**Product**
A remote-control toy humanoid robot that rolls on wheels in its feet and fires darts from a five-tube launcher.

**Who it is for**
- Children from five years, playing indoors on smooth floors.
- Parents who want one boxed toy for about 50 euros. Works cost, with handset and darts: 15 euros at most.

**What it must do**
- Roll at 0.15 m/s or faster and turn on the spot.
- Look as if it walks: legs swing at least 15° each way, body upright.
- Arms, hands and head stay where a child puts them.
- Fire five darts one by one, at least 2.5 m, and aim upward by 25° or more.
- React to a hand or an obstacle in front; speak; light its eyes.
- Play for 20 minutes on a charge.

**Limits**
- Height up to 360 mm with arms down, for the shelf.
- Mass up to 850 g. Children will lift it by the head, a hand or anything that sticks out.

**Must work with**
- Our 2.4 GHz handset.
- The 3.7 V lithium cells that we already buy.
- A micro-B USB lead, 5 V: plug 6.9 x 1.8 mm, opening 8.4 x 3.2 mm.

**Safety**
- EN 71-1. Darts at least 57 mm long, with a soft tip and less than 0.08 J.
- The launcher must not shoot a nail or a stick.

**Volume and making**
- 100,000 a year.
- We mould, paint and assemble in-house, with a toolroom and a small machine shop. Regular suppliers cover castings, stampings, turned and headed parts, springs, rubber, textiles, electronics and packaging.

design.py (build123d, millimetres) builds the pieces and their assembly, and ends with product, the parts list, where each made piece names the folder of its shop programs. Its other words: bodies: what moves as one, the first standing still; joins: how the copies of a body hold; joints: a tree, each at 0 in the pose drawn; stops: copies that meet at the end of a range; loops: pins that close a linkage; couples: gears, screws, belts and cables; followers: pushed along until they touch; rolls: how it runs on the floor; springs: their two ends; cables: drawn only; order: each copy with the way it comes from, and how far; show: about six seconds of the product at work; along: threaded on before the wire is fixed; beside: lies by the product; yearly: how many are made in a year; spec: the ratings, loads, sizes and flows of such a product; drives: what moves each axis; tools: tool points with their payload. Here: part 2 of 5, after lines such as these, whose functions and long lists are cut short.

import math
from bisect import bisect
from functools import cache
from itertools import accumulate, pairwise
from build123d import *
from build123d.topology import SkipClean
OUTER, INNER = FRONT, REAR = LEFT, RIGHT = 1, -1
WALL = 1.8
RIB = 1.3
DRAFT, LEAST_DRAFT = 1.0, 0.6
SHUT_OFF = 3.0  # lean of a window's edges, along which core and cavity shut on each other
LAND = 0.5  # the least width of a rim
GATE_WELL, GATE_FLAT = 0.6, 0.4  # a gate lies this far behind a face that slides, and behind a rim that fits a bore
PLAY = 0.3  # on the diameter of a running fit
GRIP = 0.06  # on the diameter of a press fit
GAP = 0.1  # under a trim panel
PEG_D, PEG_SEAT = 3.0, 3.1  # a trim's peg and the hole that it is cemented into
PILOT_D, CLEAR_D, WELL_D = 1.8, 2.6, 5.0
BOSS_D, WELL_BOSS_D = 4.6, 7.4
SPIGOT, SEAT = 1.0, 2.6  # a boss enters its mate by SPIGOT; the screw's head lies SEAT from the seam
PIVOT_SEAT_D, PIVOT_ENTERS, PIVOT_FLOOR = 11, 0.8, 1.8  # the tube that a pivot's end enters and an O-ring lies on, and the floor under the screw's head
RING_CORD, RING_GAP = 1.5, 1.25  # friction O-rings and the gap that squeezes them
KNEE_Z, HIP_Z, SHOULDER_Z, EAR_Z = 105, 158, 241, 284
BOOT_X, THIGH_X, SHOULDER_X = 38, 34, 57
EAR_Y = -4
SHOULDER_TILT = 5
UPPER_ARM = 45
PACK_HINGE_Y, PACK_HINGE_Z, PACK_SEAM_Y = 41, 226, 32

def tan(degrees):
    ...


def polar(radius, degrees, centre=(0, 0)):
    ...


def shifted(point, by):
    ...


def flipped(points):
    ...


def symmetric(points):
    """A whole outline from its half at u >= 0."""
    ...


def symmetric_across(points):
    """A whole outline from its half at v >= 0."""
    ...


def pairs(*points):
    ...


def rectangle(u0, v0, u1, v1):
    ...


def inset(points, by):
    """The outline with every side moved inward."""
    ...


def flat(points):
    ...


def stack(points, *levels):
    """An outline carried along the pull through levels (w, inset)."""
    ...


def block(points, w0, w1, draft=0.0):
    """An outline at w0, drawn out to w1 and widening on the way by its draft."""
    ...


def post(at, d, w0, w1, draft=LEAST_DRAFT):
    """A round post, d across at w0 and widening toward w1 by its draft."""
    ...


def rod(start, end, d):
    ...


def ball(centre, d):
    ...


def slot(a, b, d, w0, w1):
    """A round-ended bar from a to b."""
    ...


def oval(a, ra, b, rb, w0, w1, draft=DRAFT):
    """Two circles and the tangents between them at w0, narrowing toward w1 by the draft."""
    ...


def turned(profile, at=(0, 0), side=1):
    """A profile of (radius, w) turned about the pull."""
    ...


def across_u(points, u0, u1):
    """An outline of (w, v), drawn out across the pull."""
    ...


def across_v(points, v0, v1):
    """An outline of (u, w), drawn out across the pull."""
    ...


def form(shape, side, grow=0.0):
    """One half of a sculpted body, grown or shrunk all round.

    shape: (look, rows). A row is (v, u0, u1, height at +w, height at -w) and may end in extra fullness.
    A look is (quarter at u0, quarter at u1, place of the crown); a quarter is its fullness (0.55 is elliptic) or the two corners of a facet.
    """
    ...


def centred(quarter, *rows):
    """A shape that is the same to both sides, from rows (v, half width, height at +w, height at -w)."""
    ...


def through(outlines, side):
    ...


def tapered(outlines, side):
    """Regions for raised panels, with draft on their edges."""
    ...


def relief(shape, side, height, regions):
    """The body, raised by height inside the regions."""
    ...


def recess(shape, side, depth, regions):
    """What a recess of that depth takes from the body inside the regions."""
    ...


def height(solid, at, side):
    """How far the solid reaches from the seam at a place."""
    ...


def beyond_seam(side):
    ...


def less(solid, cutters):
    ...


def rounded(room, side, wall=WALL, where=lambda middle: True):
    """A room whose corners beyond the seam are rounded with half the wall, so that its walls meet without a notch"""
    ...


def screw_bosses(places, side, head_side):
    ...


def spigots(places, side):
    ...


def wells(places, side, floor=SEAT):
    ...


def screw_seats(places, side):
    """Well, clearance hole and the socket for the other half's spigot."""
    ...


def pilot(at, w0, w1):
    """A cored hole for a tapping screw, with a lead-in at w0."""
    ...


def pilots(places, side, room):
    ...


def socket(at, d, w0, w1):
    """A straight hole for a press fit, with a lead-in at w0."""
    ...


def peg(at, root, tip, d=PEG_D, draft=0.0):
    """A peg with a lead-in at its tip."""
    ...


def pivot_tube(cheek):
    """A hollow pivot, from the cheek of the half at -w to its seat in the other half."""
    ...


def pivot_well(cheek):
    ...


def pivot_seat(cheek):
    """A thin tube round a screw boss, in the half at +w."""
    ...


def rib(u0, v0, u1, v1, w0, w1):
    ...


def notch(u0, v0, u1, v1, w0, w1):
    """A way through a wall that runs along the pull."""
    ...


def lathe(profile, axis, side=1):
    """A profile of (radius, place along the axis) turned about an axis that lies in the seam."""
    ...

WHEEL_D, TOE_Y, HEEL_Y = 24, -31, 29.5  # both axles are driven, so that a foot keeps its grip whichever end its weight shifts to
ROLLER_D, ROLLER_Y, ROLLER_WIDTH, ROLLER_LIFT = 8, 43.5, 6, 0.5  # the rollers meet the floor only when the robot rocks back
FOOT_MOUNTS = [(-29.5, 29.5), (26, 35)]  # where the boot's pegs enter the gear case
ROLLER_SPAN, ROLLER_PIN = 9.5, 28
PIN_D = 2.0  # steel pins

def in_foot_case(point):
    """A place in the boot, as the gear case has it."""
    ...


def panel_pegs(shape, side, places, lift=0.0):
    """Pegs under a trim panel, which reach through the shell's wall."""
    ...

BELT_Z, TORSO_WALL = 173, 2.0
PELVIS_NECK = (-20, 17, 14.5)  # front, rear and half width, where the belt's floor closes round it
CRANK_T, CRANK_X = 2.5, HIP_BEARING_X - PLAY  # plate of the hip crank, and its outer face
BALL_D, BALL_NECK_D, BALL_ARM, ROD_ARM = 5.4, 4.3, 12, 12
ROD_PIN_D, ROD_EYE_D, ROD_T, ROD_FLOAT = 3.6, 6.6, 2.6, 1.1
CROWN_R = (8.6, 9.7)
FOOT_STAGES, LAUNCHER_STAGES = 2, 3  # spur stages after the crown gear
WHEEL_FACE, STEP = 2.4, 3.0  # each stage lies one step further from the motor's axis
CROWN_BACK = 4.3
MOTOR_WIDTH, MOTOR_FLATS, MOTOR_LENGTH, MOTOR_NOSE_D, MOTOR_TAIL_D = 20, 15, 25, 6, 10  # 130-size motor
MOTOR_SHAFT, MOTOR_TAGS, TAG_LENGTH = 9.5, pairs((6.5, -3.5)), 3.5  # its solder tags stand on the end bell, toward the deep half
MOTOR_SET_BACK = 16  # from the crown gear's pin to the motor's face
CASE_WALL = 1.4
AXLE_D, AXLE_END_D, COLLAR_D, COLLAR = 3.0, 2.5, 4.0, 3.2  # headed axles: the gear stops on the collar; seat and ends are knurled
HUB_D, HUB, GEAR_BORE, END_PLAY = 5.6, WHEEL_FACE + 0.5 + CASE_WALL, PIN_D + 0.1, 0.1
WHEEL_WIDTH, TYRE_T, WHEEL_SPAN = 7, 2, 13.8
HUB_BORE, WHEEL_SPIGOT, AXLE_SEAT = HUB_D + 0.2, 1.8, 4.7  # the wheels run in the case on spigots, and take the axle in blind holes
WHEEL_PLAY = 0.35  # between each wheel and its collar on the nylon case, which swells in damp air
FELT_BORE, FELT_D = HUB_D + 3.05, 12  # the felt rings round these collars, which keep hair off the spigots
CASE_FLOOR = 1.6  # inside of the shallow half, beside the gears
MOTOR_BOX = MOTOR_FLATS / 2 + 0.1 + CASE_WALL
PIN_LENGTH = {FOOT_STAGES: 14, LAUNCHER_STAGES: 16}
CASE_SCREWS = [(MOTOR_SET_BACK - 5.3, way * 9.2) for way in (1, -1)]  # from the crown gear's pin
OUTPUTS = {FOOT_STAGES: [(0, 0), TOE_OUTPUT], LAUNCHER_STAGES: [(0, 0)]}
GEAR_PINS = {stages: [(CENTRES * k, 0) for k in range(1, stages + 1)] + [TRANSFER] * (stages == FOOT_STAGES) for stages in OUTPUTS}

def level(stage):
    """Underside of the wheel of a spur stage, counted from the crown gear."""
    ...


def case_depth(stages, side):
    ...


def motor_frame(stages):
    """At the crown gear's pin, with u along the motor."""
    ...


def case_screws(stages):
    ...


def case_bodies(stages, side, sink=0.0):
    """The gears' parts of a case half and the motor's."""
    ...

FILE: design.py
def motor_seats(stages):
    """Beds for the motor's nose and tail, and notches in the end wall through which its tags stand out, wires and all."""
    face, tail = MOTOR_SET_BACK, MOTOR_SET_BACK + MOTOR_LENGTH
    seats = [rod((face - 2.5, 0, 0), (face + 1, 0, 0), MOTOR_NOSE_D + 0.1), rod((tail - 1, 0, 0), (tail + 3, 0, 0), MOTOR_TAIL_D + 0.1),
             *(block(rectangle(tail - 0.8, v - 2.7, tail + 3, v + 2.7), 2.3 - w, 0, SHUT_OFF) for v, w in MOTOR_TAGS)]
    return [motor_frame(stages) * seat for seat in seats]


def pin_start(stages):
    return case_depth(stages, 1) + 0.3 - PIN_LENGTH[stages]


def pin_spans(stages):
    """Underside and top of the gears on each pin."""
    spans = [*((level(stages - k), level(stages - k) + WHEEL_FACE + STEP + 0.3) for k in range(1, stages)), (1, CROWN_BACK + STEP)]
    if stages == FOOT_STAGES:
        top = level(stages) + WHEEL_FACE
        spans[-1:] = [(1, top), (level(stages), top)]
    return spans


def axle_bore(stages, at):
    return post(at, AXLE_D + 0.15, level(stages), -case_depth(stages, -1) - 1)


def case_half(stages, side, ears=()):
    """Cradle for the motor, seats for the pins and bearings for the axles, whose collars stand on posts; the shallow half takes the screws."""
    depth, screws, pins = case_depth(stages, side), case_screws(stages), GEAR_PINS[stages]
    webs = [rib(u - 1, v * 1.15 - 1.6, u + (1 if side > 0 else 4.5), v * 1.15 + 1.6, -side, 12 * side) for u, v in CASE_SCREWS]  # from the screws' bosses to the wall
    inside = [*(motor_frame(stages) * web for web in (rib(MOTOR_SET_BACK - RIB, -13.5, MOTOR_SET_BACK - 0.2, 13.5, -side, 12 * side), *webs)), *screw_bosses(screws, side, -1)]
    with BuildPart() as case:
        add([*case_bodies(stages, side), *(oval(at, 3.2, root, 4.2, 0, side * MOTOR_BOX, LEAST_DRAFT) for at, root in ears)])
        for room in case_bodies(stages, side, CASE_WALL):
            add(less(room, inside), mode=Mode.SUBTRACT)
        if side > 0:
            add([*spigots(screws, side), *(post(at, 3.8, top + END_PLAY, depth + 1.3) for at, (_, top) in zip(pins, pin_spans(stages)))])
            holes = [*(pilot(at, -SPIGOT, MOTOR_BOX - 1.1) for at in screws), *(post(at, PIN_D + 0.05, 0, depth + 0.4, 0) for at in pins)]
        else:
            add([post(at, 3.8, foot - END_PLAY, 0.3 - depth) for at, (foot, _) in zip(pins, pin_spans(stages))])
            add([post(at, AXLE_D + 2.6, level(stages) - COLLAR - END_PLAY, 0.3 - depth) for at in OUTPUTS[stages]])
            holes = [*screw_seats(screws, side), post(pins[stages - 1], 2 * CROWN_R[1] + 1, 1.4, 6, 0), *(post(at, PIN_D + 0.05, 20, pin_start(stages) - 0.1, 0) for at in pins),
                     *(axle_bore(stages, at) for at in OUTPUTS[stages])]
        add([*holes, *motor_seats(stages), *(post(at, PEG_D - 0.2, -side, 20 * side) for at, _ in ears)], mode=Mode.SUBTRACT)
    return case.part


def foot_ears():
    """The ears for the boot's pegs, and their roots in the case."""
    return [(in_foot_case(at), in_foot_case(polar(3, way, at))) for at, way in zip(FOOT_MOUNTS, (305, 170))]


def make_foot_case_deep():
    """Collars carry the wheels' spigots."""
    depth = case_depth(FOOT_STAGES, 1)
    with BuildPart() as case:
        add([case_half(FOOT_STAGES, 1, foot_ears()), *(post(at, HUB_D + 3, WHEEL_SPAN - WHEEL_PLAY, depth - 0.5) for at in OUTPUTS[FOOT_STAGES])])
        add([socket(at, HUB_BORE, depth - CASE_WALL, 20) for at in OUTPUTS[FOOT_STAGES]], mode=Mode.SUBTRACT)
    return case.part.clean()


def make_foot_case_shallow():
    with BuildPart() as case:
        add([case_half(FOOT_STAGES, -1, foot_ears()), *(post(at, HUB_D + 3, WHEEL_PLAY - WHEEL_SPAN, -CASE_FLOOR - 0.5) for at in OUTPUTS[FOOT_STAGES])])
        add([post(at, HUB_BORE, -WHEEL_SPAN, -case_depth(FOOT_STAGES, -1) - 0.2, -LEAST_DRAFT) for at in OUTPUTS[FOOT_STAGES]], mode=Mode.SUBTRACT)
        add([axle_bore(FOOT_STAGES, at) for at in OUTPUTS[FOOT_STAGES]], mode=Mode.SUBTRACT)
    return case.part.clean()


def make_wheel():
    """It is pressed on until the axle meets the floor of its bore."""
    rim = WHEEL_D / 2 - TYRE_T
    with BuildPart() as wheel:
        add(turned([(0, -WHEEL_SPIGOT), (HUB_D / 2 - 0.3, -WHEEL_SPIGOT), (HUB_D / 2, 0.3 - WHEEL_SPIGOT), (HUB_D / 2, 0), (rim + 0.85, 0), (rim + 0.8, 1), (rim + 0.12, 1), (rim, WHEEL_WIDTH - 0.4),
                    (rim - 0.4, WHEEL_WIDTH), (rim - 1.5, WHEEL_WIDTH), (rim - 1.6, 1.6), (3.5, 1.6), (3.4, WHEEL_WIDTH - 0.6), (0, WHEEL_WIDTH - 0.6)]))
        add(socket((0, 0), AXLE_END_D - GRIP, -WHEEL_SPIGOT, AXLE_SEAT), mode=Mode.SUBTRACT)
    return wheel.part


def make_tyre():
    """It is stretched over the rim."""
    with BuildPart() as tyre:
        with Locations((0, 0, 1)):
            Cylinder(WHEEL_D / 2, WHEEL_WIDTH - 1, align=(Align.CENTER, Align.CENTER, Align.MIN))
        chamfer(tyre.edges().sort_by(Axis.Z)[-1], 0.6)
        Cylinder(WHEEL_D / 2 - TYRE_T - 0.3, 30, mode=Mode.SUBTRACT)
    return tyre.part


def make_felt_ring():
    """Cemented round a collar of the gear case; drawn as the wheel squeezes it, with the wheel's back at w = 0."""
    with BuildPart() as ring:
        Cylinder(FELT_D / 2, WHEEL_SPAN - case_depth(FOOT_STAGES, 1), align=(Align.CENTER, Align.CENTER, Align.MAX))
        Cylinder(FELT_BORE / 2, 30, mode=Mode.SUBTRACT)
    return ring.part


def axle_profile(stages, low, high=None):
    """(radius, w) of an axle in its gear case. low, high: step and tip of each thin end; without high, it ends in the gear's hub."""
    seat, r, end, collar = level(stages), AXLE_D / 2, AXLE_END_D / 2, COLLAR_D / 2
    top = [(r, high[0] - 0.4), (end, high[0]), (end, high[1] - 0.4), (end - 0.3, high[1]), (0, high[1])] if high else [(r, seat + HUB - 0.4), (r - 0.3, seat + HUB), (0, seat + HUB)]
    return [(0, low[1]), (end - 0.3, low[1]), (end, low[1] + 0.4), (end, low[0]), (r, low[0] + 0.4), (r, seat - COLLAR), (collar, seat - COLLAR), (collar, seat), (r, seat), *top]


def wheel_axle_profile():
    step, tip = WHEEL_SPAN - WHEEL_SPIGOT, WHEEL_SPAN + AXLE_SEAT
    return axle_profile(FOOT_STAGES, (-step, -tip), (step, tip))


def headed(profile):
    """Drawn without its knurls"""
    with BuildPart() as axle:
        with BuildSketch(Plane.XZ):
            Polygon(*profile, align=None)
        revolve(axis=Axis.Z)
    return axle.part


def make_wheel_axle():
    return headed(wheel_axle_profile())


def make_idle_roller():
    """It runs free on the pin under the heel; its hub keeps it apart from the other, and a collar keeps its gated flank off the boot."""
    edge, hub, flank = ROLLER_D / 2, ROLLER_WIDTH - ROLLER_SPAN + 0.1, ROLLER_WIDTH - GATE_WELL
    with BuildPart() as roller:
        add(turned([(0, hub), (2.1, hub), (2.2, 0), (edge - 0.6, 0), (edge - 0.05, 0.6), (edge, ROLLER_WIDTH / 2), (edge - 0.05, flank - 0.3), (edge - 0.3, flank),
                    (1.9, flank), (1.85, ROLLER_WIDTH), (0, ROLLER_WIDTH)]))
        Cylinder((PIN_D + 0.2) / 2, 30, mode=Mode.SUBTRACT)
    return roller.part


# ================================================================ torso: u points to the robot's left, v is the height, w points forward
TORSO = centred(0.78, (BELT_Z, 35.5, 28, 21.5, 0), (184, 35.2, 27.5, 21.5, -0.03), (188, 32.5, 26.8, 20.5, -0.05), (197, 31.5, 28, 20.5, -0.05), (205, 34.5, 30, 20.5, 0),
                (213, 40, 33, 21, 0.05), (222, 43.7, 35.2, 21, 0.1), (233, 43.6, 36, 21, 0.13), (243, 42.6, 33.5, 21, 0.13), (251, 41.8, 27.5, 19.5, 0.13),
                (257, 41.2, 19, 16.5, 0.1), (260, 39.5, 12, 12, 0.08))
YOKE_TOP = 264.5
YOKES = [(((0.6, 0.55), (0.75, 0.7), 0.6), tuple((v, *sorted((hand * u0, hand * u1)), *rest) for v, u0, u1, *rest in (
    (252, 23, 37, 14, 16), (257.5, 23, 40.6, 17.5, 15.5), (261, 23.5, 40.2, 15.5, 13), (YOKE_TOP, 24, 38.5, 11, 9)))) for hand in (LEFT, RIGHT)]
ABDOMEN = symmetric([(7.2, 182), (7.2, 195), (9, 197.3), (17, 197.3), (24, 204), (19, 212), (11, 220), (9.5, 231), (7, 234)])
RIB_PAD = [(24.5, 208.5), (28, 208), (31.5, 213.5), (27, 213)]
BUCKLE = symmetric([(7.5, 169), (9.5, 172), (7, 181), (4, 184), (3.5, 194)])
BELT_BANDS = [rectangle(20, 176, 40, 183), rectangle(-40, 176, -20, 183)]
WAIST_FRONT = [(7.5, 183), (17, 185), (19, 184.3), (29, 187.7), (38, 187.7), (38, 198.5), (30.5, 199), (26, 204.7), (17, 197), (9.3, 197), (7.5, 194.8)]
WAIST_REAR = symmetric([(14, 185.5), (21, 188), (38, 187.7), (38, 198.5), (31, 199), (28, 204.5), (10.8, 204.5), (10.8, 194.5), (9, 192.7)])
WAIST_POCKET, WAIST_T = 0.8, 1.5
WAIST_PEGS = {FRONT: [(12, 190), (22, 194)], REAR: pairs((15, 191))}
WAIST_DISCS = pairs((21.5, 197))
ARMOUR_FLANK = [(38.8, 255), (40.2, 237), (38, 228)]
ARMOUR = symmetric([(5, 250.5), (7.5, 253.3), (14, 253.3), (19.5, 251), (21.5, 253.5), (24, 255.3), (29, 253), *ARMOUR_FLANK, (34.5, 219.5), (29, 217), (26, 218), (21, 217), (11.3, 221), (10.5, 231), (7.5, 234.7)])
PECTORAL = [(20, 249.5), (18.5, 246), (21, 241), (19, 235.5), (12, 234), (12.5, 222.5), (21.5, 218.7), (30, 224), (38.3, 235), (37.3, 252.5), (29, 251), (24, 253)]
BREAST = ((0.92, 0.68, 0.33), ((215, 15, 31, 30, 0), (219, 10.5, 37, 36.5, 0), (224, 8.5, 42, 39.2, 0), (231, 8.5, 44, 40.2, 0), (239, 14, 44, 38.8, 0), (247, 19, 43, 35, 0), (255, 23, 42, 27, 0)))
BREAST_ROOM = [(22.5, 247), (23.2, 240.5), (20.5, 233.7), (14.3, 232.2), (14.7, 224.3), (21.3, 221.3), (28.6, 225.8), (35.9, 235.7), (35.1, 249.8), (29, 248.6), (24.8, 250.2)]
ARMOUR_T, ARMOUR_PEGS, ARMOUR_DIMPLES = 1.6, [*pairs((21, 227), (30, 249))], pairs((30, 240))
SENSOR_Z, EMITTER_X, EMITTER_D, RECEIVER_D = 241, 15.6, 8.4, 10.6
MODE_BUTTON, MODE_D, MODE_TOP, MODE_FLANGE = (0, 223.5), 16, 40, 30
POWER_BUTTON, POWER_D, POWER_SPAN, POWER_TOP, POWER_FLANGE = (0, 201), 8.4, 4, 32.8, 25.4
MODE_TRAVEL, POWER_TRAVEL = 0.9, 2.0
TORSO_SCREWS = pairs((26, 183), (17, 253))
BRACKET_SCREWS, BRACKET_FACE, CLASP_X = pairs((31, 224)), -38.5, 15
BRACKET_PANELS = [[(31.4, 234.3), (33.4, 234.3), (34.8, 232.5), (34.8, 221), (31.4, 216.3), (28.6, 218.6), (31.4, 223.5)], [(29.8, 232.6), (24.3, 225.6), (24.3, 222.4), (29, 222.4), (29.8, 224)]]
BELT_NOTCH = symmetric([(12, 171), (4.6, 177.6)])
BOARD_T = 1.6  # the boards, the cell and their seats
MAIN_BOARD, MAIN_FACE, MAIN_SCREWS = symmetric([(17, 187), (17, 199), (25, 207), (25, 232.5)]), 17, pairs((20.5, 212))
SENSOR_BOARD, SENSOR_FACE, SENSOR_SCREWS = rectangle(-27.5, 234.5, 27.5, 247), 24, pairs((23.8, SENSOR_Z))
SOCKET_BOARD, SOCKET_FACE, SOCKET_SCREWS = [(-12.5, 191), (12.5, 191), (12.5, 200), (20.5, 206), (20.5, 214), (-12.5, 214)], -16.6, pairs((5.5, 205))
SOCKET, SOCKET_PLATE, SOCKET_PLATE_W, LAMP = (0, 198.5), symmetric([(9, 193), (10.5, 194.7), (10.5, 204.5), (6.5, 210.5)]), -23.5, (7, 198.5)
CELL, CELL_Z, CELL_BACK = (43, 30.5, 6.2), 232.5, -16.6  # with its protection board
PAD, PAD_CORNER, PAD_SQUEEZED, COVER_T = (34, 22, 2), 2, 1.4, 1.5  # foam, in which the cell can swell, under a screwed cover
COVER_FACE, COVER_SCREWS = CELL_BACK + CELL[2] + PAD_SQUEEZED, pairs((25.3, CELL_Z))
PACK_PLUG, PACK_WINDOW = (15.7, 210.3), (9, 5.4)  # the launcher's socket stands in a window of the back, under the bracket's foot
NECK_D, NECK_FLOOR, NECK_FLANGE_D, NECK_TURN = 18, (267, 269), 22, 20
NECK_TAB = (2.5, 13.6)  # half thickness and reach of the neck's stops
NECK_SEAT = NECK_FLOOR[1] + 1.85  # top of the neck's flange, on which its O-ring lies
CRADLE_STEM = (-34, -27, 7.5)
FLANK, SPINDLE_D, CRANK_HUB_D = 13.5, 11, 14  # FLANK and what follows: inward from the shoulder's centre
SPINDLE_STEP, CRANK_PLATE, SLIP_FACE, SLIP_T, SPINDLE_END = 17.8, 22.5, 25, 2, 34
UP = Axis.Y


def shoulder_frame(hand):
    """At the shoulder's centre, in the torso's coordinates, with u along the arm's axle."""
    return Location((hand * SHOULDER_X, SHOULDER_Z, 0), (0, 0, hand * SHOULDER_TILT))


def neck(side, sink=0.0):
    low, top = NECK_FLOOR
    if sink:
        return lathe([(0, 255), (12.5 - sink, 255), (12.5 - sink, low - 0.45 - sink), (NECK_D / 2 - sink, low - 0.3 - sink), (NECK_D / 2 - sink, top + 4), (0, top + 4)], UP, side)
    return lathe([(0, 257), (13, 257), (12.5, low - 0.45), (NECK_D / 2, low - 0.2), (NECK_D / 2, top + 0.1), (NECK_FLANGE_D / 2, top + 0.2),
                  (NECK_FLANGE_D / 2, NECK_SEAT - 0.05), (NECK_D / 2, NECK_SEAT + 0.05), (NECK_D / 2, NECK_SEAT + 0.75), (0, NECK_SEAT + 0.95)], UP, side)


def socket_plate(sink=0.0):
    return block(inset(SOCKET_PLATE, sink), SOCKET_PLATE_W + sink * 0.7, -15, DRAFT)


def torso_rooms(side, wall):
    rooms = [form(TORSO, side, -wall), *(form(yoke, side, -wall) for yoke in YOKES), neck(side, wall)]
    return rooms + [socket_plate(wall)] * (side == REAR)


def torso_openings(side):
    """For the pelvis, the arm axles and the cradle's stem."""
    u0, u1, half = PELVIS_NECK
    notches = [notch(-half - 0.2, 170, half + 0.2, BELT_Z + 3.2, (-u0 if side == FRONT else -u1) + side * 0.45, -2 * side)]
    notches += [shoulder_frame(hand) * rod((-hand * 12, 0, 0), (-hand * 19, 0, 0), SPINDLE_D + PLAY) for hand in (LEFT, RIGHT)]
    return notches + [block(rectangle(CRADLE_STEM[0] + 0.3, 261, CRADLE_STEM[1] - 0.3, 265), CRADLE_STEM[2] + 0.1, -2, SHUT_OFF), notch(-10, 166, 10, BELT_Z + 0.55, 26.95, 18)] * (side == FRONT)


def crank_bearings(side):
    """Ribs that carry the shoulder cranks, and the half bores in them with their lead-ins."""
    spans = [sorted((-hand * (CRANK_PLATE - 0.4), -hand * (CRANK_PLATE - 0.4 - RIB))) for hand in (LEFT, RIGHT)]
    ribs = [shoulder_frame(hand) * rib(u0, -10, u1, 10, -3 * side, 36 * side) for hand, (u0, u1) in zip((LEFT, RIGHT), spans)]
    r = (CRANK_HUB_D + PLAY + 0.1) / 2
    mouth = symmetric_across([(-side, r + 1.2), (2.5 * side, r - 0.6)])
    return ribs, [shoulder_frame(hand) * cutter for hand, (u0, u1) in zip((LEFT, RIGHT), spans) for cutter in (rod((u0 - 1, 0, 0), (u1 + 1, 0, 0), 2 * r), across_u(mouth, u0 - 0.9, u1 + 0.9))]


def power_outline(grow, w0, w1):
    return slot(shifted(POWER_BUTTON, (-POWER_SPAN / 2, 0)), shifted(POWER_BUTTON, (POWER_SPAN / 2, 0)), POWER_D + grow, w0, w1)


def sensor_holes(grow, w0=26, w1=45):
    return [post((u, SENSOR_Z), d + grow, w0, w1, 0) for u, d in ((0, RECEIVER_D), (EMITTER_X, EMITTER_D), (-EMITTER_X, EMITTER_D))]


def waist_regions(side, grow=0.0):
    outlines = [WAIST_FRONT, flipped(WAIST_FRONT)] if side == FRONT else [WAIST_REAR]
    return [block(inset(points, -grow), 36 * side, -3 * side, -LEAST_DRAFT * bool(grow)) for points in outlines]


def torso_half(side, outside, inside):
    """The shell with its yokes, neck and bearings; the rear half takes the screws."""
    ribs, bores = crank_bearings(side)
    inside = [*inside, *ribs, *screw_bosses(TORSO_SCREWS, side, REAR)]
    with BuildPart() as torso:
        add(form(TORSO, side))
        add(recess(TORSO, side, WAIST_POCKET, waist_regions(side, 0.45)), mode=Mode.SUBTRACT)
        add(relief(TORSO, side, 0.7, [block(points, 30 * side, -3 * side, LEAST_DRAFT) for points in BELT_BANDS]))
        add([*(form(yoke, side) for yoke in YOKES), neck(side), rib(-NECK_TAB[1], NECK_FLOOR[1] + 0.4, NECK_TAB[1], NECK_FLOOR[1] + 1.7, side * NECK_TAB[0], -side)])
        for feature in outside:
            add(feature)
        trunk, *others = torso_rooms(side, TORSO_WALL)
        for room in (rounded(trunk, side, TORSO_WALL), *others):
            add(less(room, inside), mode=Mode.SUBTRACT)
        add([beyond_seam(side), *torso_openings(side), *bores], mode=Mode.SUBTRACT)
    return torso.part


def make_torso_front():
    outside = [relief(TORSO, FRONT, 1.3, through([ABDOMEN, RIB_PAD, flipped(RIB_PAD)], FRONT)), stack(BUCKLE, (26.9, 0), (29.2, 0.05), (29.9, 0.7)),
               [turned([(0, 32), (10.6, 32), (10.3, 37), (9, 38), (0, 38)], MODE_BUTTON), power_outline(3.4, 28, 31.6)]]
    inside = [post(MODE_BUTTON, MODE_D + 3.6, MODE_FLANGE, 40), power_outline(3, POWER_FLANGE, 34),
              *(post(at, BOSS_D, MAIN_FACE, 40) for at in MAIN_SCREWS), *(post(at, BOSS_D, SENSOR_FACE, 40) for at in SENSOR_SCREWS), post((0, 189.5), 3.4, MAIN_FACE, 30)]
    pegs = [*ARMOUR_PEGS, *pairs(*WAIST_PEGS[FRONT])]
    with BuildPart() as torso:
        add(torso_half(FRONT, outside, inside))
        add(spigots(TORSO_SCREWS, FRONT))
        add([*pilots(TORSO_SCREWS, FRONT, form(TORSO, FRONT, -TORSO_WALL)), *(pilot(at, MAIN_FACE, MAIN_FACE + 8) for at in MAIN_SCREWS), *(pilot(at, SENSOR_FACE, SENSOR_FACE + 6.5) for at in SENSOR_SCREWS),
             post(MODE_BUTTON, MODE_D + PLAY, 42, 28), power_outline(PLAY, 24, 36), *sensor_holes(0.2), *(post(at, PEG_SEAT, 15, 40, 0) for at in pegs)], mode=Mode.SUBTRACT)
    return torso.part


def make_torso_rear():
    wide, high, deep = CELL[0] / 2 + 0.5, CELL[1] / 2 + 0.5, COVER_FACE
    pocket = [*(rib(u - 1.5, CELL_Z - 12, u + 1.5, CELL_Z + 12, CELL_BACK, -24) for u in (-11, 11)),
              *(rib(s * (wide + RIB / 2) - RIB / 2, CELL_Z - 9, s * (wide + RIB / 2) + RIB / 2, CELL_Z + 9, deep, -24) for s in (1, -1)), *(post(at, BOSS_D, deep, -24) for at in COVER_SCREWS),
              *(rib(-9, CELL_Z + s * (high + RIB / 2) - RIB / 2, 9, CELL_Z + s * (high + RIB / 2) + RIB / 2, deep, -24) for s in (1, -1))]
    inside = [*pocket, *(post(at, BOSS_D, SOCKET_FACE, -24) for at in SOCKET_SCREWS), *(post(at, BOSS_D + 0.4, -7.5, -24) for at in BRACKET_SCREWS),
              *(post(at, PEG_D + 2.4, SOCKET_FACE - 0.2, -24) for at in WAIST_PEGS[REAR])]
    (u, v), (long, short) = PACK_PLUG, PACK_WINDOW
    window = rib(u - long / 2, v - short / 2, u + long / 2, v + short / 2, -26, -17)
    with BuildPart() as torso:
        add(torso_half(REAR, [socket_plate(), relief(TORSO, REAR, 0.7, through([symmetric([(7, 178), (7, 184.5)])], REAR))], inside))
        add(recess(TORSO, REAR, 0.5, [block(BELT_NOTCH, -19.5, -30, DRAFT)]), mode=Mode.SUBTRACT)
        add([*screw_seats(TORSO_SCREWS, REAR), *(pilot(at, SOCKET_FACE, SOCKET_FACE - 5.95) for at in SOCKET_SCREWS), *(post(at, PILOT_D + 0.15, -24, -8.8, -LEAST_DRAFT) for at in BRACKET_SCREWS),
             block(symmetric([(3.2, SOCKET[1] - 1.6), (4.2, SOCKET[1] - 0.4), (4.2, SOCKET[1] + 1.6)]), -26, -19),  # for a micro-B USB plug
             post(LAMP, 1.5, -26, -19, 0), window, *(pilot(at, deep, deep - 7) for at in COVER_SCREWS),
             *(post(at, PEG_SEAT, SOCKET_FACE, -26, 0) for at in WAIST_PEGS[REAR])], mode=Mode.SUBTRACT)
    return torso.part


def make_cell_cover():
    """It lies on the pocket's ribs and two bosses, and keeps the cell from everything in front of it"""
    with BuildPart() as cover:
        with BuildSketch():
            RectangleRounded(CELL[0] + 1, CELL[1] + 1 + RIB, 3)
            SlotCenterToCenter(2 * COVER_SCREWS[0][0], 6.4)
            with Locations(*((u, 0) for u, _ in COVER_SCREWS)):
                Circle(CLEAR_D / 2, mode=Mode.SUBTRACT)
        extrude(amount=COVER_T)
    return cover.part


def make_cell_pad():
    with BuildPart() as pad:
        with BuildSketch():
            RectangleRounded(*PAD[:2], PAD_CORNER)
        extrude(amount=PAD[2])
    return pad.part


def breast_dimples(grow=0.0):
    return [ball((*at, height(form(BREAST, FRONT), ARMOUR_DIMPLES[0], FRONT) + 5.4), 15 + 2 * grow) for at in ARMOUR_DIMPLES]


def breast_rooms(wall):
    """The hollows behind both breasts, clear of the pegs and the emitters' holes."""
    room = (form(BREAST, FRONT, -wall) & block(inset(BREAST_ROOM, wall - ARMOUR_T), 45, 20, LEAST_DRAFT)).cut(*breast_dimples(wall), *(post(at, PEG_D + 0.4, 20, 45) for at in ARMOUR_PEGS)).solid()
    return [room, room.mirror(Plane.YZ)]


def armour_lands():
    """They take the feather edge off both flanks, where the rim runs out on the torso."""
    chest, (top, widest, low) = form(TORSO, FRONT, GAP), ARMOUR_FLANK
    rim = [Vector(*a) + (Vector(*b) - Vector(*a)) * k / 4 for a, b in ((top, widest), (widest, low)) for k in range(4)] + [Vector(*low)]
    line = [(height(chest, (point.X - LAND - 0.2, point.Y), FRONT), point.Y) for point in rim]
    land = across_u([(0, top[1] + 1), (line[0][0], top[1] + 1), *line, (line[-1][0], low[1] - 4), (0, low[1] - 4)], 30, 45)
    return [land, land.mirror(Plane.YZ)]


def make_chest_armour():
    pectoral = block(PECTORAL, 45, 17, LEAST_DRAFT)
    breast = (form(BREAST, FRONT) & block(inset(PECTORAL, 0.7), 45, 20, LEAST_DRAFT)).solid()
    with BuildPart() as armour:
        add(relief(TORSO, FRONT, ARMOUR_T, [stack(ARMOUR, (45, 0.3), (13, 0))]))
        add(relief(TORSO, FRONT, ARMOUR_T + 0.8, [pectoral, pectoral.mirror(Plane.YZ)]))
        add([breast, breast.mirror(Plane.YZ)])
        add([*breast_dimples(), *sensor_holes(0.2)], mode=Mode.SUBTRACT)
        add(form(TORSO, FRONT, GAP), mode=Mode.SUBTRACT)
        add([*breast_rooms(ARMOUR_T), *armour_lands()], mode=Mode.SUBTRACT)
        add(panel_pegs(TORSO, FRONT, ARMOUR_PEGS))
    return armour.part


def waist_panel(side, outline, outside=()):
    with BuildPart() as panel:
        add(relief(TORSO, side, WAIST_T - WAIST_POCKET + GAP, [block(outline, 0.05 * side, 36 * side, -LEAST_DRAFT)]))
        if outside:
            add(outside)
        add(form(TORSO, side, GAP - WAIST_POCKET), mode=Mode.SUBTRACT)
        add(panel_pegs(TORSO, side, WAIST_PEGS[side], -WAIST_POCKET))
    return panel.part


@cache
def make_left_waist_panel():
    return waist_panel(FRONT, WAIST_FRONT)


def make_right_waist_panel():
    return mirror(make_left_waist_panel(), Plane.YZ)


def make_rear_waist_panel():
    return waist_panel(REAR, WAIST_REAR, [turned([(0, 10), (6, 10), (5.7, 20), (4.2, 21), (3.4, 20.6), (2.4, 21.6), (0, 22)], at, REAR) for at in WAIST_DISCS])

def make_mode_button():
    edge, top, flange = MODE_D / 2, MODE_TOP, MODE_FLANGE
    with BuildPart() as button:
        with BuildSketch(Plane.XZ):
            with BuildLine():
                Polyline((edge - 0.15, top - 1.6), (edge, flange), (edge + 1.4, flange), (edge + 1.4, flange - 1.2), (edge - 1.4, flange - 1.2), (edge - 1.6, top - 2.6),
                         (1.5, top - 1.7), (1.25, MAIN_FACE + TACT[1] - TACT_PRELOAD), (0, MAIN_FACE + TACT[1] - TACT_PRELOAD), (0, top))
                TangentArc((0, top), (edge - 0.15, top - 1.6), tangent=(1, 0))
            make_face()
        revolve(axis=Axis.Z)
    return button.part


def make_power_button():
    with BuildPart() as button:
        with BuildSketch(Plane.XY.offset(POWER_FLANGE)):
            SlotCenterToCenter(POWER_SPAN, POWER_D)
        extrude(amount=POWER_TOP - POWER_FLANGE, taper=DRAFT)
        chamfer(button.edges().group_by(Axis.Z)[-1], 0.6)
        with BuildSketch(Plane.XY.offset(POWER_FLANGE)):
            SlotCenterToCenter(POWER_SPAN, POWER_D + 2.4)
        extrude(amount=-1.2)
        with BuildSketch(Plane.XY.offset(POWER_FLANGE - 1.2)):
            SlotCenterToCenter(POWER_SPAN, POWER_D - 1.9)
        extrude(amount=MAIN_FACE + LATCHING[1] - POWER_FLANGE + 1.2, taper=DRAFT, mode=Mode.SUBTRACT)
    return button.part


def make_sensor_hood():
    """Three black tubes keep the emitters' light from the receiver; a web between them lies on the board."""
    tubes = [(0, RECEIVER_D, 36), (EMITTER_X, EMITTER_D, 35), (-EMITTER_X, EMITTER_D, 35)]
    with BuildPart() as hood:
        with BuildSketch(Plane.XY.offset(SENSOR_FACE)):
            SlotCenterToCenter(2 * EMITTER_X, 6)
        extrude(amount=1.4)
        add([post((u, 0), d - 0.1, top, SENSOR_FACE) for u, d, top in tubes])
        add([post((u, 0), d - 2.2, top + 1, SENSOR_FACE - 1) for u, d, top in tubes], mode=Mode.SUBTRACT)
    return hood.part.clean()


def cradle_outline():
    centre = (DRUM[0], PACK_HINGE_Z + DRUM[1])
    return [(-38, YOKE_TOP + 0.1), (-24.5, YOKE_TOP + 0.1), *(polar(BARREL_R + 0.1, a, centre) for a in range(315, 244, -10)), *(polar(BARREL_R + 2.5, a, centre) for a in range(245, 286, 10))]


def make_launcher_cradle():
    """The drum rests in it when the pack is upright; its stem is cemented into the right yoke."""
    u0, u1, deep = CRADLE_STEM
    stem = [(u0, YOKE_TOP + 1), (u0, 261.6), (u0 + 0.5, 261), (u1 - 0.5, 261), (u1, 261.6), (u1, YOKE_TOP + 1)]
    with BuildPart() as cradle:
        add([block(cradle_outline(), 0.05, 9.5, -DRAFT), block(stem, 0.05, deep, -SHUT_OFF)])
        add([block([(-36.5, 266.2), (-27.5, 266.2), (-33, 271.2), (-38.5, 268.7)], w0, w1, -DRAFT) for w0, w1 in ((-1, 6.3), (10, 8.3))], mode=Mode.SUBTRACT)
    return cradle.part.clean()


def bracket_body(sink=0.0):
    wings = stack(inset(symmetric([(32, 211.5), (38, 220), (38, 234), (35, 238.5), (30, 238.5), (21, 227), (20, 221.5)]), sink), (-5, 0), (BRACKET_FACE + 3 + sink, 0.6), (BRACKET_FACE + sink, 2.2 - sink / 2))
    middle = stack(inset(symmetric([(7, 211.2), (11, 205), (21, 205), (27 - sink / 2, 217 - sink), (27 - sink / 2, 221)]), sink), (-5, -0.2), (-39 + sink, 0.5), (-PACK_HINGE_Y + sink, 1.2))
    return [wings, middle]


def bracket_slots():
    """The way for the launcher's lead and its plug, 6.75 x 3.2, under the hinge."""
    return [block(rectangle(-4.5, 217.5, 4.5, 224), -35, -4, SHUT_OFF)]


def make_back_bracket():
    """Screwed to the back; the pack tilts between its two cheeks."""
    flank = across_u([(-10, 219.5), (-39, 219.5), *(polar(4.4, a, (-PACK_HINGE_Y, PACK_HINGE_Z)) for a in range(240, 89, -30)), (-10, PACK_HINGE_Z + 4.8)], -25, 25)
    cheeks = [flank & rib(s * (CHEEK_X + 1.65) - 1.5, 215, s * (CHEEK_X + 1.65) + 1.5, 235, -46, -5) for s in (1, -1)]
    bosses = [post(at, WELL_BOSS_D, -8, -40) for at in BRACKET_SCREWS]
    with BuildPart() as bracket:
        add([*bracket_body(), *cheeks])
        add([block(points, BRACKET_FACE + 0.5, BRACKET_FACE - 0.4, 10) for panel in BRACKET_PANELS for points in (panel, flipped(panel))], mode=Mode.SUBTRACT)
        for hand in (LEFT, RIGHT):  # a clasp of two rails and a bridge on each foot, and a band round each flank
            u = hand * CLASP_X
            add([stack(rectangle(u - 3.9, 208.5, u + 3.9, 218.5), (-40, 0), (-42.6, 0.6)), rib(hand * 37 - 1.3, 222.5, hand * 37 + 1.3, 226.5, -34, -5)])
            add(block(rectangle(u - 2, 208, u + 2, 219), -41.3, -44, DRAFT), mode=Mode.SUBTRACT)
            add(stack(rectangle(u - 1.6, 209.5, u + 1.6, 215.5), (-41, 0), (-42.4, 0.3)))
        for room in bracket_body(WALL):
            add(less(room.fillet(WALL / 2, room.edges() - room.edges().group_by(Axis.Z)[-1]), bosses), mode=Mode.SUBTRACT)
        add(form(TORSO, REAR, GAP), mode=Mode.SUBTRACT)
        add([*bracket_slots(), *wells(BRACKET_SCREWS, REAR, BRACKET_SEAT), *(post(at, CLEAR_D, -5, -30, 0) for at in BRACKET_SCREWS), hinge_bore(PACK_HINGE_Z, -PACK_HINGE_Y, HINGE_PIN_D - HINGE_GRIP)], mode=Mode.SUBTRACT)
    return bracket.part


# ================================================================ head, in the torso's directions
HEAD = centred(0.62, (255, 8, 30, 9, -0.12), (260, 14.5, 33, 14, -0.14), (267, 19.3, 33.5, 18, -0.13), (274, 20.8, 31.5, 19.5, -0.04), (284, 21.6, 30, 21, 0.03),
               (294, 21, 29, 19.5, 0.03), (302, 17.5, 25, 15, 0), (308, 12, 17.5, 8.5, 0), (311, 5, 9, 3, 0))
JAW_LINE = [(-30, 267), (0, 265), (12, 263.5), (24, 258), (45, 257)]
WINDOW_TOP, WINDOW_FLANK, WINDOW_FOOT, WINDOW_FROM = (9.5, 291.3), [(16.5, 290.3), (16.3, 283), (14.3, 274)], (8, 273), 11.5
WINDOW = symmetric([(7, 289.3), WINDOW_TOP, *WINDOW_FLANK, WINDOW_FOOT, (5.5, 275.5)])
BROW = symmetric([(6.5, 292), (9.5, 294.2), (19, 293), (18.8, 282), (16.5, 272), (10, 266), (6, 259)])
BROW_T = 0.8
CREST, MOUTH = symmetric([(5.5, 295.5), (8, 299), (6.5, 315)]), symmetric([(4.8, 259.5), (4.3, 268.5), (3, 270.3)])
MUZZLE_GUARD = symmetric([(6.8, 258.6), (11, 265.5), (15.5, 271), (7.6, 271.3), (4.8, 274.2)])
VENTS = [(pairs((6, 289))[k], pairs((12.5, 288.3))[k]) for k in (0, 1)] + [(pairs((7.5, 281))[k], pairs((13.5, 280.3))[k]) for k in (0, 1)] + [((-1.6, 284), (1.6, 284))]
HEAD_SCREWS = [(0, 305.3), *pairs((17, 273.5))]
EYE_BOARD, EYE_FACE, EYE_SCREWS = symmetric([(5, 269.6), (13.4, 279), (13.4, 290), (5, 299)]), 18, [(0, 273), (0, 295.6)]
WINDOW_POSTS = pairs((12.3, 283))
SPEAKER, SPEAKER_D, SPEAKER_T, SPEAKER_FACE = (0, 287), 27, 4.5, -10
EAR_R, EAR_STOP_D, EAR_STOP_R = 10.7, 3, 5.8
VISOR_BACK, VISOR_T = 12, 1.5  # its mould's parting lies behind the ear
VISOR = centred(0.7, (-12, 24.4, 45, 0), (0, 24.8, 47, 0), (12, 24.4, 45.5, 0), (22, 22, 40.5, 0), (29, 18.8, 34, 0), (34, 15.3, 27, 0), (38, 11.5, 19, 0))
VISOR_LIP = [(60, 17), (VISOR_BACK + 32, 12.3), (VISOR_BACK + 25, 6.3), (VISOR_BACK + 5, 6)]
VISOR_DISC = (22, 25)
EAR_GLAND, EAR_GAP = 1.9, 1.2  # depth and width of the O-ring's gland
VISOR_RANGE = (-30, 20)  # lowered, raised


def ear(d, u0, u1, offset=(0, 0)):
    """A round on the ear's axis, or offset from it by (w, v)."""
    return rod((u0, EAR_Z + offset[1], offset[0] - EAR_Y), (u1, EAR_Z + offset[1], offset[0] - EAR_Y), d)


def ear_holes(hand):
    return [ear(PEG_SEAT, hand * 17.5, hand * 60), ear(EAR_STOP_D + 0.1, hand * 17.5, hand * 60, (EAR_STOP_R, 0))]


def head_openings(side):
    return [across_u([*JAW_LINE, (45, 245), (-30, 245)], -30, 30), lathe([(0, 260), (NECK_D / 2 + PLAY / 2, 260), (NECK_D / 2 + PLAY / 2, 270), (0, 270)], UP, side)]


def window_opening():
    return block(WINDOW, WINDOW_FROM, 36, LEAST_DRAFT)


def window_lands():
    """They take the feather edge off both sides of the window's frame."""
    brow, (top, middle, low) = form(HEAD, FRONT, BROW_T), (Vector(*corner) for corner in WINDOW_FLANK)
    upper, lower = Vector(*WINDOW_TOP), Vector(*WINDOW_FOOT)
    line = [(height(brow, (u + LAND + 0.1, v), FRONT), v) for u, v in WINDOW_FLANK]
    wider = [upper, top + (top - upper) / 5, middle + Vector(1.5, 0), low + (low - lower) / 5, lower]
    strip = block([(corner.X, corner.Y) for corner in wider], WINDOW_FROM, 36, LEAST_DRAFT)
    land = (across_u([(36, upper.Y + 1), (line[0][0], upper.Y + 1), *line, (line[-1][0], lower.Y - 1), (36, lower.Y - 1)], 12, 20) & strip).solid()
    return [land, land.mirror(Plane.YZ)]


def head_half(side, outside, inside):
    """The floor turns on the neck, and two slanted ribs on it meet the neck's tabs."""
    start = NECK_TAB[0] / math.cos(math.radians(NECK_TURN))
    slant = across_v([(0, side * start), (20, side * (start + 20 * tan(NECK_TURN))), (20, 45 * side), (0, 45 * side)], 260, 280)
    stop = (rib(9.6, NECK_FLOOR[1] - 1, 11.6, NECK_FLOOR[1] + 2.2, side * start, 40 * side) & slant).solid()
    inside = [*inside, *screw_bosses(HEAD_SCREWS, side, REAR), rib(-25, NECK_FLOOR[0] + 0.1, 25, NECK_FLOOR[1] - 0.1, -3 * side, 40 * side), stop, stop.mirror(Plane.YZ)]
    with BuildPart() as head:
        add(form(HEAD, side))
        for feature in outside:
            add(feature)
        add(less(form(HEAD, side, -WALL), inside), mode=Mode.SUBTRACT)
        add([beyond_seam(side), *head_openings(side)], mode=Mode.SUBTRACT)
    return head.part


def make_head_front():
    outside = [relief(HEAD, FRONT, BROW_T, tapered([BROW, CREST], FRONT)), relief(HEAD, FRONT, 1.7, tapered([MUZZLE_GUARD], FRONT)), relief(HEAD, FRONT, 2.7, through([MOUTH], FRONT))]
    with BuildPart() as head:
        add(head_half(FRONT, outside, [post(at, BOSS_D, EYE_FACE, 36) for at in EYE_SCREWS]))
        add(spigots(HEAD_SCREWS, FRONT))
        add(recess(HEAD, FRONT, -1.2, [slot((-1.9, v), (1.9, v), 1.5, 25, 40) for v in (262.7, 265.2, 267.7)]), mode=Mode.SUBTRACT)
        add([window_opening(), *pilots(HEAD_SCREWS, FRONT, form(HEAD, FRONT, -WALL)), *(pilot(at, EYE_FACE, EYE_FACE + 7) for at in EYE_SCREWS), *ear_holes(LEFT), *ear_holes(RIGHT)], mode=Mode.SUBTRACT)
        add(window_lands(), mode=Mode.SUBTRACT)
    return head.part


def make_head_rear():
    ring = turned([(SPEAKER_D / 2 - 1.2, -25), (SPEAKER_D / 2 - 1, SPEAKER_FACE), (SPEAKER_D / 2 + 0.1, SPEAKER_FACE), (SPEAKER_D / 2 + 0.2, SPEAKER_FACE + 2.5), (SPEAKER_D / 2 + 1.2, SPEAKER_FACE + 2.5), (SPEAKER_D / 2 + 1.5, -25)], SPEAKER)
    outside = [relief(HEAD, REAR, 0.8, tapered([symmetric([(9, 299), (6.5, 315)]), symmetric([(17, 270), (17.5, 277), (7, 278.5), (4, 286), (3, 286.5)])], REAR))]
    with BuildPart() as head:
        shelf = rib(-4, NECK_SEAT + RING_GAP, 4, 273.2, -8, -26)  # it presses on the neck's O-ring
        add(head_half(REAR, outside, [shelf, *less(ring, [rib(-20, 277.8, 20, 292, -26, -5)])]))
        add([*screw_seats(HEAD_SCREWS, REAR), *(slot(a, b, 1.6, -13.5, -26) for a, b in VENTS)], mode=Mode.SUBTRACT)
    return head.part


def make_face_window():
    """Put in from behind; its two posts stand on the eye board."""
    with BuildPart() as window:
        add(relief(HEAD, FRONT, -0.5, [block(inset(WINDOW, 0.1), EYE_FACE, 36, -LEAST_DRAFT)]))
        add(relief(HEAD, FRONT, -WALL - GAP, [block(symmetric([(4, 277), (7, 271.6), (11.5, 272), (12, 292.4)]), 36, EYE_FACE, LEAST_DRAFT)]))
        add(less(form(HEAD, FRONT, -WALL - GAP - 1.2), [post(at, 2, EYE_FACE, 30) for at in WINDOW_POSTS]), mode=Mode.SUBTRACT)
    return window.part


def visor_cuts():
    """What is open behind and below the visor."""
    back = VISOR_BACK
    return [across_u([(-5, 60), (-5, -20), (60, -20), *VISOR_LIP, (back, 0), (back - 8.5, 5.5), (back + 23.2, 60)], -30, 30)]


def under_visor():
    return across_u([(VISOR_BACK + 5, -20), (60, -20), *VISOR_LIP], -30, 30)


def visor_cheek(hand):
    """All that lies outside the inner face of an ear disc."""
    return across_v([(hand * (VISOR_DISC[0] + 0.3), 0), (hand * VISOR_DISC[0], 2 * VISOR_BACK), (hand * 60, 2 * VISOR_BACK), (hand * 60, 0)], -EAR_R - 1.5, EAR_R + 1.5)


def make_visor():
    """It turns on the ear caps' pegs, stiffened by an O-ring in each disc; a second peg runs in the arc and stops it."""
    bore, gland, face = (PEG_D + PLAY) / 2, PEG_D / 2 + EAR_GAP, VISOR_DISC[1]
    disc = turned([(bore, 21.5), (EAR_R, 21.5), (EAR_R - 0.1, face - 0.5), (EAR_R - 0.7, face), (gland + 0.3, face), (gland, face - 0.3), (gland, face - EAR_GLAND), (bore, face - EAR_GLAND)])
    with BuildPart() as visor:
        add(form(VISOR, 1))
        add([form(VISOR, 1, -VISOR_T), *visor_cuts()], mode=Mode.SUBTRACT)
        for hand in (LEFT, RIGHT):
            centre = Location((0, 0, VISOR_BACK))
            add(centre * rod((hand * 21, 0, 0), (hand * 30, 0, 0), 2 * EAR_R - 2), mode=Mode.SUBTRACT)
            add(centre * Rotation(0, 90 * hand, 0) * disc & visor_cheek(hand))
            ends = [Rotation(angle, 0, 0) * rod((hand * 21, 0, EAR_STOP_R), (hand * 30, 0, EAR_STOP_R), EAR_STOP_D + 0.04) for angle in VISOR_RANGE]
            arc = Solid.revolve(Rotation(VISOR_RANGE[0], 0, 0) * flat([(hand * u, 0, EAR_STOP_R + s * (EAR_STOP_D / 2 + 0.15)) for u, s in ((21, -1), (30, -1), (30, 1), (21, 1))]), VISOR_RANGE[1] - VISOR_RANGE[0], Axis.X)
            add([centre * cutter for cutter in (*ends, arc)], mode=Mode.SUBTRACT)
    return visor.part


def make_ear_cap():
    """Its underside lies on the visor's disc."""
    with BuildPart() as cap:
        add(turned([(0, 0), (8.6, 0), (8.5, 1.1), (7.2, 1.7), (6.4, 1.3), (5.6, 1.3), (5, 2), (3.8, 2.1), (3.2, 1.7), (2.4, 2.2), (0, 2.4)]))
        add([peg((0, 0), 0.5, -6), peg((EAR_STOP_R, 0), 0.5, -6, EAR_STOP_D)])
    return cap.part


# ================================================================ shoulder: u points outward, v up, w forward
SHOULDER_R, FLANK_R, SHOULDER_WALL = 21.5, 19.5, 1.6
ARM_HALF, ARM_THICK = 11, 8  # half depth and half thickness of the upper arm
LIFT_CHEEK, ELBOW_CHEEK = ARM_HALF + RING_GAP, ARM_THICK + 0.2 + RING_GAP
SLOT_TOP, SLOT_END = 8.7, 0.15 - ARM_THICK  # at the slot's cheeks; it opens toward the seam
LIFT_RANGE = (0, 90.8)  # where the upper arm meets the ends of its slot
CAP_T, CAP_PEGS = 1.8, (-6, 6)
SPINDLE_HEAD, SPINDLE_HEAD_T = 14, 1.8
SPINDLE_SHAFT, SPINDLE_TAIL, SPINDLE_FLATS, SLIP_D = 8.4, 6, 4.8, 13.6
CRANK_ARM, CRANK_PIN_D = 11.5, 4.6


def shoulder_ball(grow, seam):
    """A sphere outboard, drawn out inboard to a flat flank; the surface's seam lies toward the given direction."""
    r, flank, rim, down = SHOULDER_R + grow, -FLANK - grow, FLANK_R + grow, Vector(seam)
    def spot(along, radius):
        return Vector(along, 0, 0) + down * radius
    edges = [Edge.make_line(spot(flank - 0.5, 0), spot(flank - 0.5, rim)), Edge.make_tangent_arc(spot(0, r), (-1, 0, 0), spot(flank - 0.5, rim)),
             Edge.make_tangent_arc(spot(0, r), (1, 0, 0), spot(r, 0)), Edge.make_line(spot(r, 0), spot(flank - 0.5, 0))]
    lean = flank + 30 * tan(DRAFT)
    return (Solid.revolve(Face(Wire(edges)), 360, Axis.X) & across_v([(lean, -30), (flank, 0), (lean, 30), (30, 30), (30, -30)], -30, 30)).solid()


def shoulder_openings(side):
    """The upper arm's slot, the hole for the axle and those for the cap's pegs."""
    way = block([(SLOT_END, -30), (30, -30), (30, SLOT_TOP), (SLOT_END, SLOT_TOP)], side * (ARM_HALF + 0.6), -2 * side, SHUT_OFF)
    return [way, rod((-16, 0, 0), (-11, 0, 0), SPINDLE_D + 0.1), *(rod((u, 16, 0), (u, 24, 0), PEG_SEAT) for u in CAP_PEGS)]


def shoulder_half(side):
    """The rear half carries the upper arm's hollow pivot; the screw at its end squeezes the friction rings."""
    wall, cheek = SHOULDER_WALL - FLANK, LIFT_CHEEK
    half = SPINDLE_HEAD / 2 + 0.1
    pocket = [*(rib(wall - 1, s * (half + RIB / 2) - RIB / 2, wall + 3.2, s * (half + RIB / 2) + RIB / 2, -3 * side, 24 * side) for s in (1, -1)),
              *(rib(wall + SPINDLE_HEAD_T + 0.35, min(s * 4.5, s * 8), wall + 3.3, max(s * 4.5, s * 8), -3 * side, 24 * side) for s in (1, -1))]
    with BuildPart() as shoulder:
        add(shoulder_ball(0, (0, 0, -side)))
        add(recess_lines(side), mode=Mode.SUBTRACT)
        add(less(shoulder_ball(-SHOULDER_WALL, (0, 0, -side)), [*pocket, *(pivot_seat(cheek) if side == FRONT else [post((0, 0), PIVOT_SEAT_D, -cheek, -25)])]), mode=Mode.SUBTRACT)
        add([beyond_seam(side), *shoulder_openings(side)], mode=Mode.SUBTRACT)
        if side == FRONT:
            add(pilot((0, 0), cheek + PIVOT_ENTERS, SHOULDER_R - SHOULDER_WALL), mode=Mode.SUBTRACT)
        else:
            add(pivot_tube(cheek))
            add(pivot_well(cheek), mode=Mode.SUBTRACT)
    return shoulder.part


def recess_lines(side):
    """The crease that runs down over the ball."""
    line = block([(1.5, 3), (-4, -9), (-10, -14), (-9.4, -14.9), (-3.1, -9.6), (2.6, 3)], 8 * side, 25 * side)
    return less(line, [shoulder_ball(-0.4, (0, 0, -side))])


@cache
def make_left_shoulder_front():
    return shoulder_half(FRONT)


@cache
def make_left_shoulder_rear():
    return shoulder_half(REAR)


def make_right_shoulder_front():
    return mirror(make_left_shoulder_front(), Plane.YZ)


def make_right_shoulder_rear():
    return mirror(make_left_shoulder_rear(), Plane.YZ)


def cap_openings():
    """Below the cap's rim, and over the upper arm."""
    rim = [(-30, -30), (-30, 30), (0.9 - FLANK, 30), (0.7 - FLANK, 5), (-10, 2), (-5, 1.5), (2, 4), (8, 4.5), (13, 2), (30, 1.5), (30, -30)]
    return [across_v(rim, -30, 30), across_u(symmetric_across([(-2, 13.1), (9, 12.5), (11.5, 9.5)]), 8, 30)]


def make_shoulder_cap():
    """Its w points up; both shoulders share it."""
    down, outer = (0, 0, -1), SHOULDER_R + GAP + CAP_T
    lip = block(symmetric_across([(-7, 5), (4, 6.5), (9, 13), (12, 19.5), (26, 19.5)]), 30, 0, DRAFT)
    crest = stack(symmetric_across([(-12, 7.5), (2, 9.5), (17, 7)]), (12, 0), (21.5, 0.4), (27, 3.8))
    with BuildPart() as cap:
        add(shoulder_ball(GAP + CAP_T, down))
        add(shoulder_ball(GAP + CAP_T + 1.1, down) & lip)
        add(shoulder_ball(GAP + CAP_T + 2, down) & crest)
        add([ball((-1, s * (outer + 16.15) * 0.74, (outer + 16.15) * 0.67), 34) for s in (1, -1)], mode=Mode.SUBTRACT)
        add([shoulder_ball(GAP, down), *cap_openings()], mode=Mode.SUBTRACT)
        add(post((0, 0), 5, SHOULDER_R + GAP + GATE_WELL, SHOULDER_R - 1, DRAFT), mode=Mode.SUBTRACT)  # room for the gates of the ball's halves
        add([peg((u, 0), SHOULDER_R + 0.6, SHOULDER_R - 2.8) for u in CAP_PEGS])
    return cap.part


def spindle_key(grow, w0, w1):
    flats = (SPINDLE_FLATS + grow) / 2
    return post((0, 0), SPINDLE_TAIL + grow, w0, w1, -LEAST_DRAFT) & block(rectangle(-5, -flats, 5, flats), w0, w1, -LEAST_DRAFT)


def make_arm_axle():
    """Its square head is keyed in the ball; w runs inward from the shoulder's centre"""
    start = FLANK - SHOULDER_WALL - 0.25 - SPINDLE_HEAD_T
    with BuildPart() as axle:
        with BuildSketch(Plane.XY.offset(start)):
            RectangleRounded(SPINDLE_HEAD, SPINDLE_HEAD, 1)
        extrude(amount=SPINDLE_HEAD_T)
        add([post((0, 0), SPINDLE_D, start + 1, SPINDLE_STEP, -LEAST_DRAFT), post((0, 0), SPINDLE_SHAFT, SPINDLE_STEP - 1, SLIP_FACE - 0.4, -LEAST_DRAFT), spindle_key(0, SLIP_FACE - 1, SPINDLE_END)])
        add([post((0, 0), 5, start - 1, SLIP_FACE - 2.2, -DRAFT), pilot((0, 0), SPINDLE_END, SPINDLE_END - 7.5)], mode=Mode.SUBTRACT)
    return axle.part


def make_arm_crank():
    """It rides on the axle, between its step and the slip ring"""
    with BuildPart() as crank:
        with BuildSketch(Plane.XY.offset(CRANK_PLATE)):
            Circle(CRANK_HUB_D / 2 + 1.2)
            with Locations((CRANK_ARM / 2, 0)):
                SlotCenterToCenter(CRANK_ARM, 7)
        extrude(amount=SLIP_FACE - CRANK_PLATE)
        add([post((0, 0), CRANK_HUB_D, CRANK_PLATE, SPINDLE_STEP, -LEAST_DRAFT), post((CRANK_ARM, 0), CRANK_PIN_D, SLIP_FACE + ROD_T + 2 * ROD_FLOAT, SLIP_FACE)])
        add([post((0, 0), SPINDLE_SHAFT + 0.2, SPINDLE_STEP - 1, SLIP_FACE + 1, -LEAST_DRAFT), post((CRANK_ARM, 0), PILOT_D, CRANK_PLATE - 1, SPINDLE_END, 0)], mode=Mode.SUBTRACT)
    return crank.part.clean()


def make_slip_ring():
    """Keyed to the axle, and pressed on the crank by a spring"""
    with BuildPart() as ring:
        add(turned([(0, SLIP_FACE + 0.4), (4.8, SLIP_FACE + 0.4), (4.9, SLIP_FACE), (SLIP_D / 2, SLIP_FACE), (SLIP_D / 2, SLIP_FACE + SLIP_T), (0, SLIP_FACE + SLIP_T)]))
        add(spindle_key(0.25, SLIP_FACE - 1, SPINDLE_END), mode=Mode.SUBTRACT)
    return ring.part


def rod_ends():
    """With the legs straight: the arm rod's length, its lower face at the hip, and how far its upper eye is cranked outward."""
    top = (shoulder_frame(LEFT) * Location((-SLIP_FACE - ROD_FLOAT - ROD_T / 2, 0, CRANK_ARM))).position
    face = CRANK_X + 0.4
    return math.hypot(top.Y - HIP_Z, top.Z + ROD_ARM), face, top.X - ROD_T / 2 - face


def make_arm_rod():
    """From the hip crank to the arm crank; both sides share it"""
    length, _, crank = rod_ends()
    bends = [(0, 0), (22, 0), (length - 9, crank), (length, crank)]
    with BuildPart() as link:
        add(across_u([*((w, v) for v, w in bends), *((w + ROD_T, v) for v, w in bends[::-1])], -2, 2))
        add([post((0, 0), ROD_EYE_D, 0, ROD_T, 0), post((0, length), CRANK_PIN_D + 3.8, crank, crank + ROD_T, 0)])
        add([post((0, 0), ROD_PIN_D + PLAY, -1, 5, 0), post((0, length), CRANK_PIN_D + 0.55, crank - 1, crank + 5, 0)], mode=Mode.SUBTRACT)
    return link.part.clean()


# ================================================================ arm: u points back, v up along the link, w outward
ELBOW, ELBOW_R = (0, -UPPER_ARM), 13
ARM_HEAD = centred((0.86, 0.72), (-17, 10.2, 7.6, 7.6), (-13, 10.9, 12.4, 7.7), (-7, ARM_HALF, 17.3, 7.8), (0, ARM_HALF, 18.7, 7.8), (4, ARM_HALF, 18.3, 6.6), (8, 10.8, 16.7, 2.5))
ARM_SHANK = symmetric([(10.6, -UPPER_ARM), (10.6, -10)])
ARM_SCREWS = [(0, -25)]
ELBOW_RANGE, ELBOW_PEG, ELBOW_ARC = 90, 18, (6.3, 10.6)  # the stop pegs' half angle and radii
ARM_WALL = 1.5
FOREARM = (((0.5, 0.55), (0.55, 0.5), 0.5), (
    (-59, -16, 14, 11.5, 14.5), (-43, -16.2, 14.2, 12.3, 14.8), (-34, -17.5, 17.8, 15, 15), (-22, -19.5, 21.5, 17.5, 16), (-10, -20.5, 20.5, 18, 17),
    (0, -19.5, 17.8, 17, 16.5), (5, -16.5, 16.8, 15.8, 15.5), (10.5, -10, 15.4, 14, 14)))
FOREARM_PLATE = [(-15, -3), (-15.5, -20), (-12.5, -38), (7, -39), (5, -28), (8, -17), (13, -11), (13, -3)]
FOREARM_DIMPLES = [((-8, -17), (-7, -20)), ((-6.3, -24.5), (-5.8, -26.5)), ((-4.8, -30.5), (-4.6, -31.3))]
ELBOW_DISC = {OUTER: 19.5, INNER: 18.5}
WRIST, WRIST_TILT, WRIST_BALL_D, WRIST_NECK_D, WRIST_NECK = (-1, -47, -2.5), 22, 9, 7.4, 14  # the ball and its neck
WRIST_RING = 4.45  # from the ball's centre to the middle of the O-ring that presses on it
WRIST_SCREW, WRIST_FLAT = (9, -38), WRIST_NECK + 3.7  # the ball's top is flat, for the gate
FINGER_LINE = [(5, -16, 3), (7.5, -25, 3), (6, -32.5, 2.9), (3, -36.7, 2.9), (0, -38, 2.9), (-8, -38, 2.6), (-13, -38, 2)]  # w, v, half thickness
FINGERS = [(-10.8, 0), (-3.6, 0), (3.6, 1), (10.8, 3)]  # u, shorter
FINGER_JOINTS = [(9.9, -28), (9, -32.3), (8.1, -34.3)]  # w, v of the grooves across their backs
PALM, PALM_RIM, PALM_FACE = symmetric([(11, -21.5), (13, -19), (12.6, -4), (10, -1.6)]), 6.5, -10
THUMB = [(-10, -6.5), (-15, -7.5), (-20.3, -16), (-19.5, -25), (-13, -32.5), (-9, -33), (-8, -29.5), (-13.7, -22.5), (-14.3, -17.5), (-10, -14.5)]
THUMB_PEG = (-7, -10.5)
HAND_GUARD, GUARD_BACK, GUARD_WALL = centred((0.8, 0.66), (-27, 16.9, 26.3, 0), (-15, 17.4, 27.2, 0), (-6, 16, 25.7, 0), (3, 14.3, 23.5, 0)), 12, 1.4
HAND_PEGS = [(-1.5, -14), (5.5, -9)]
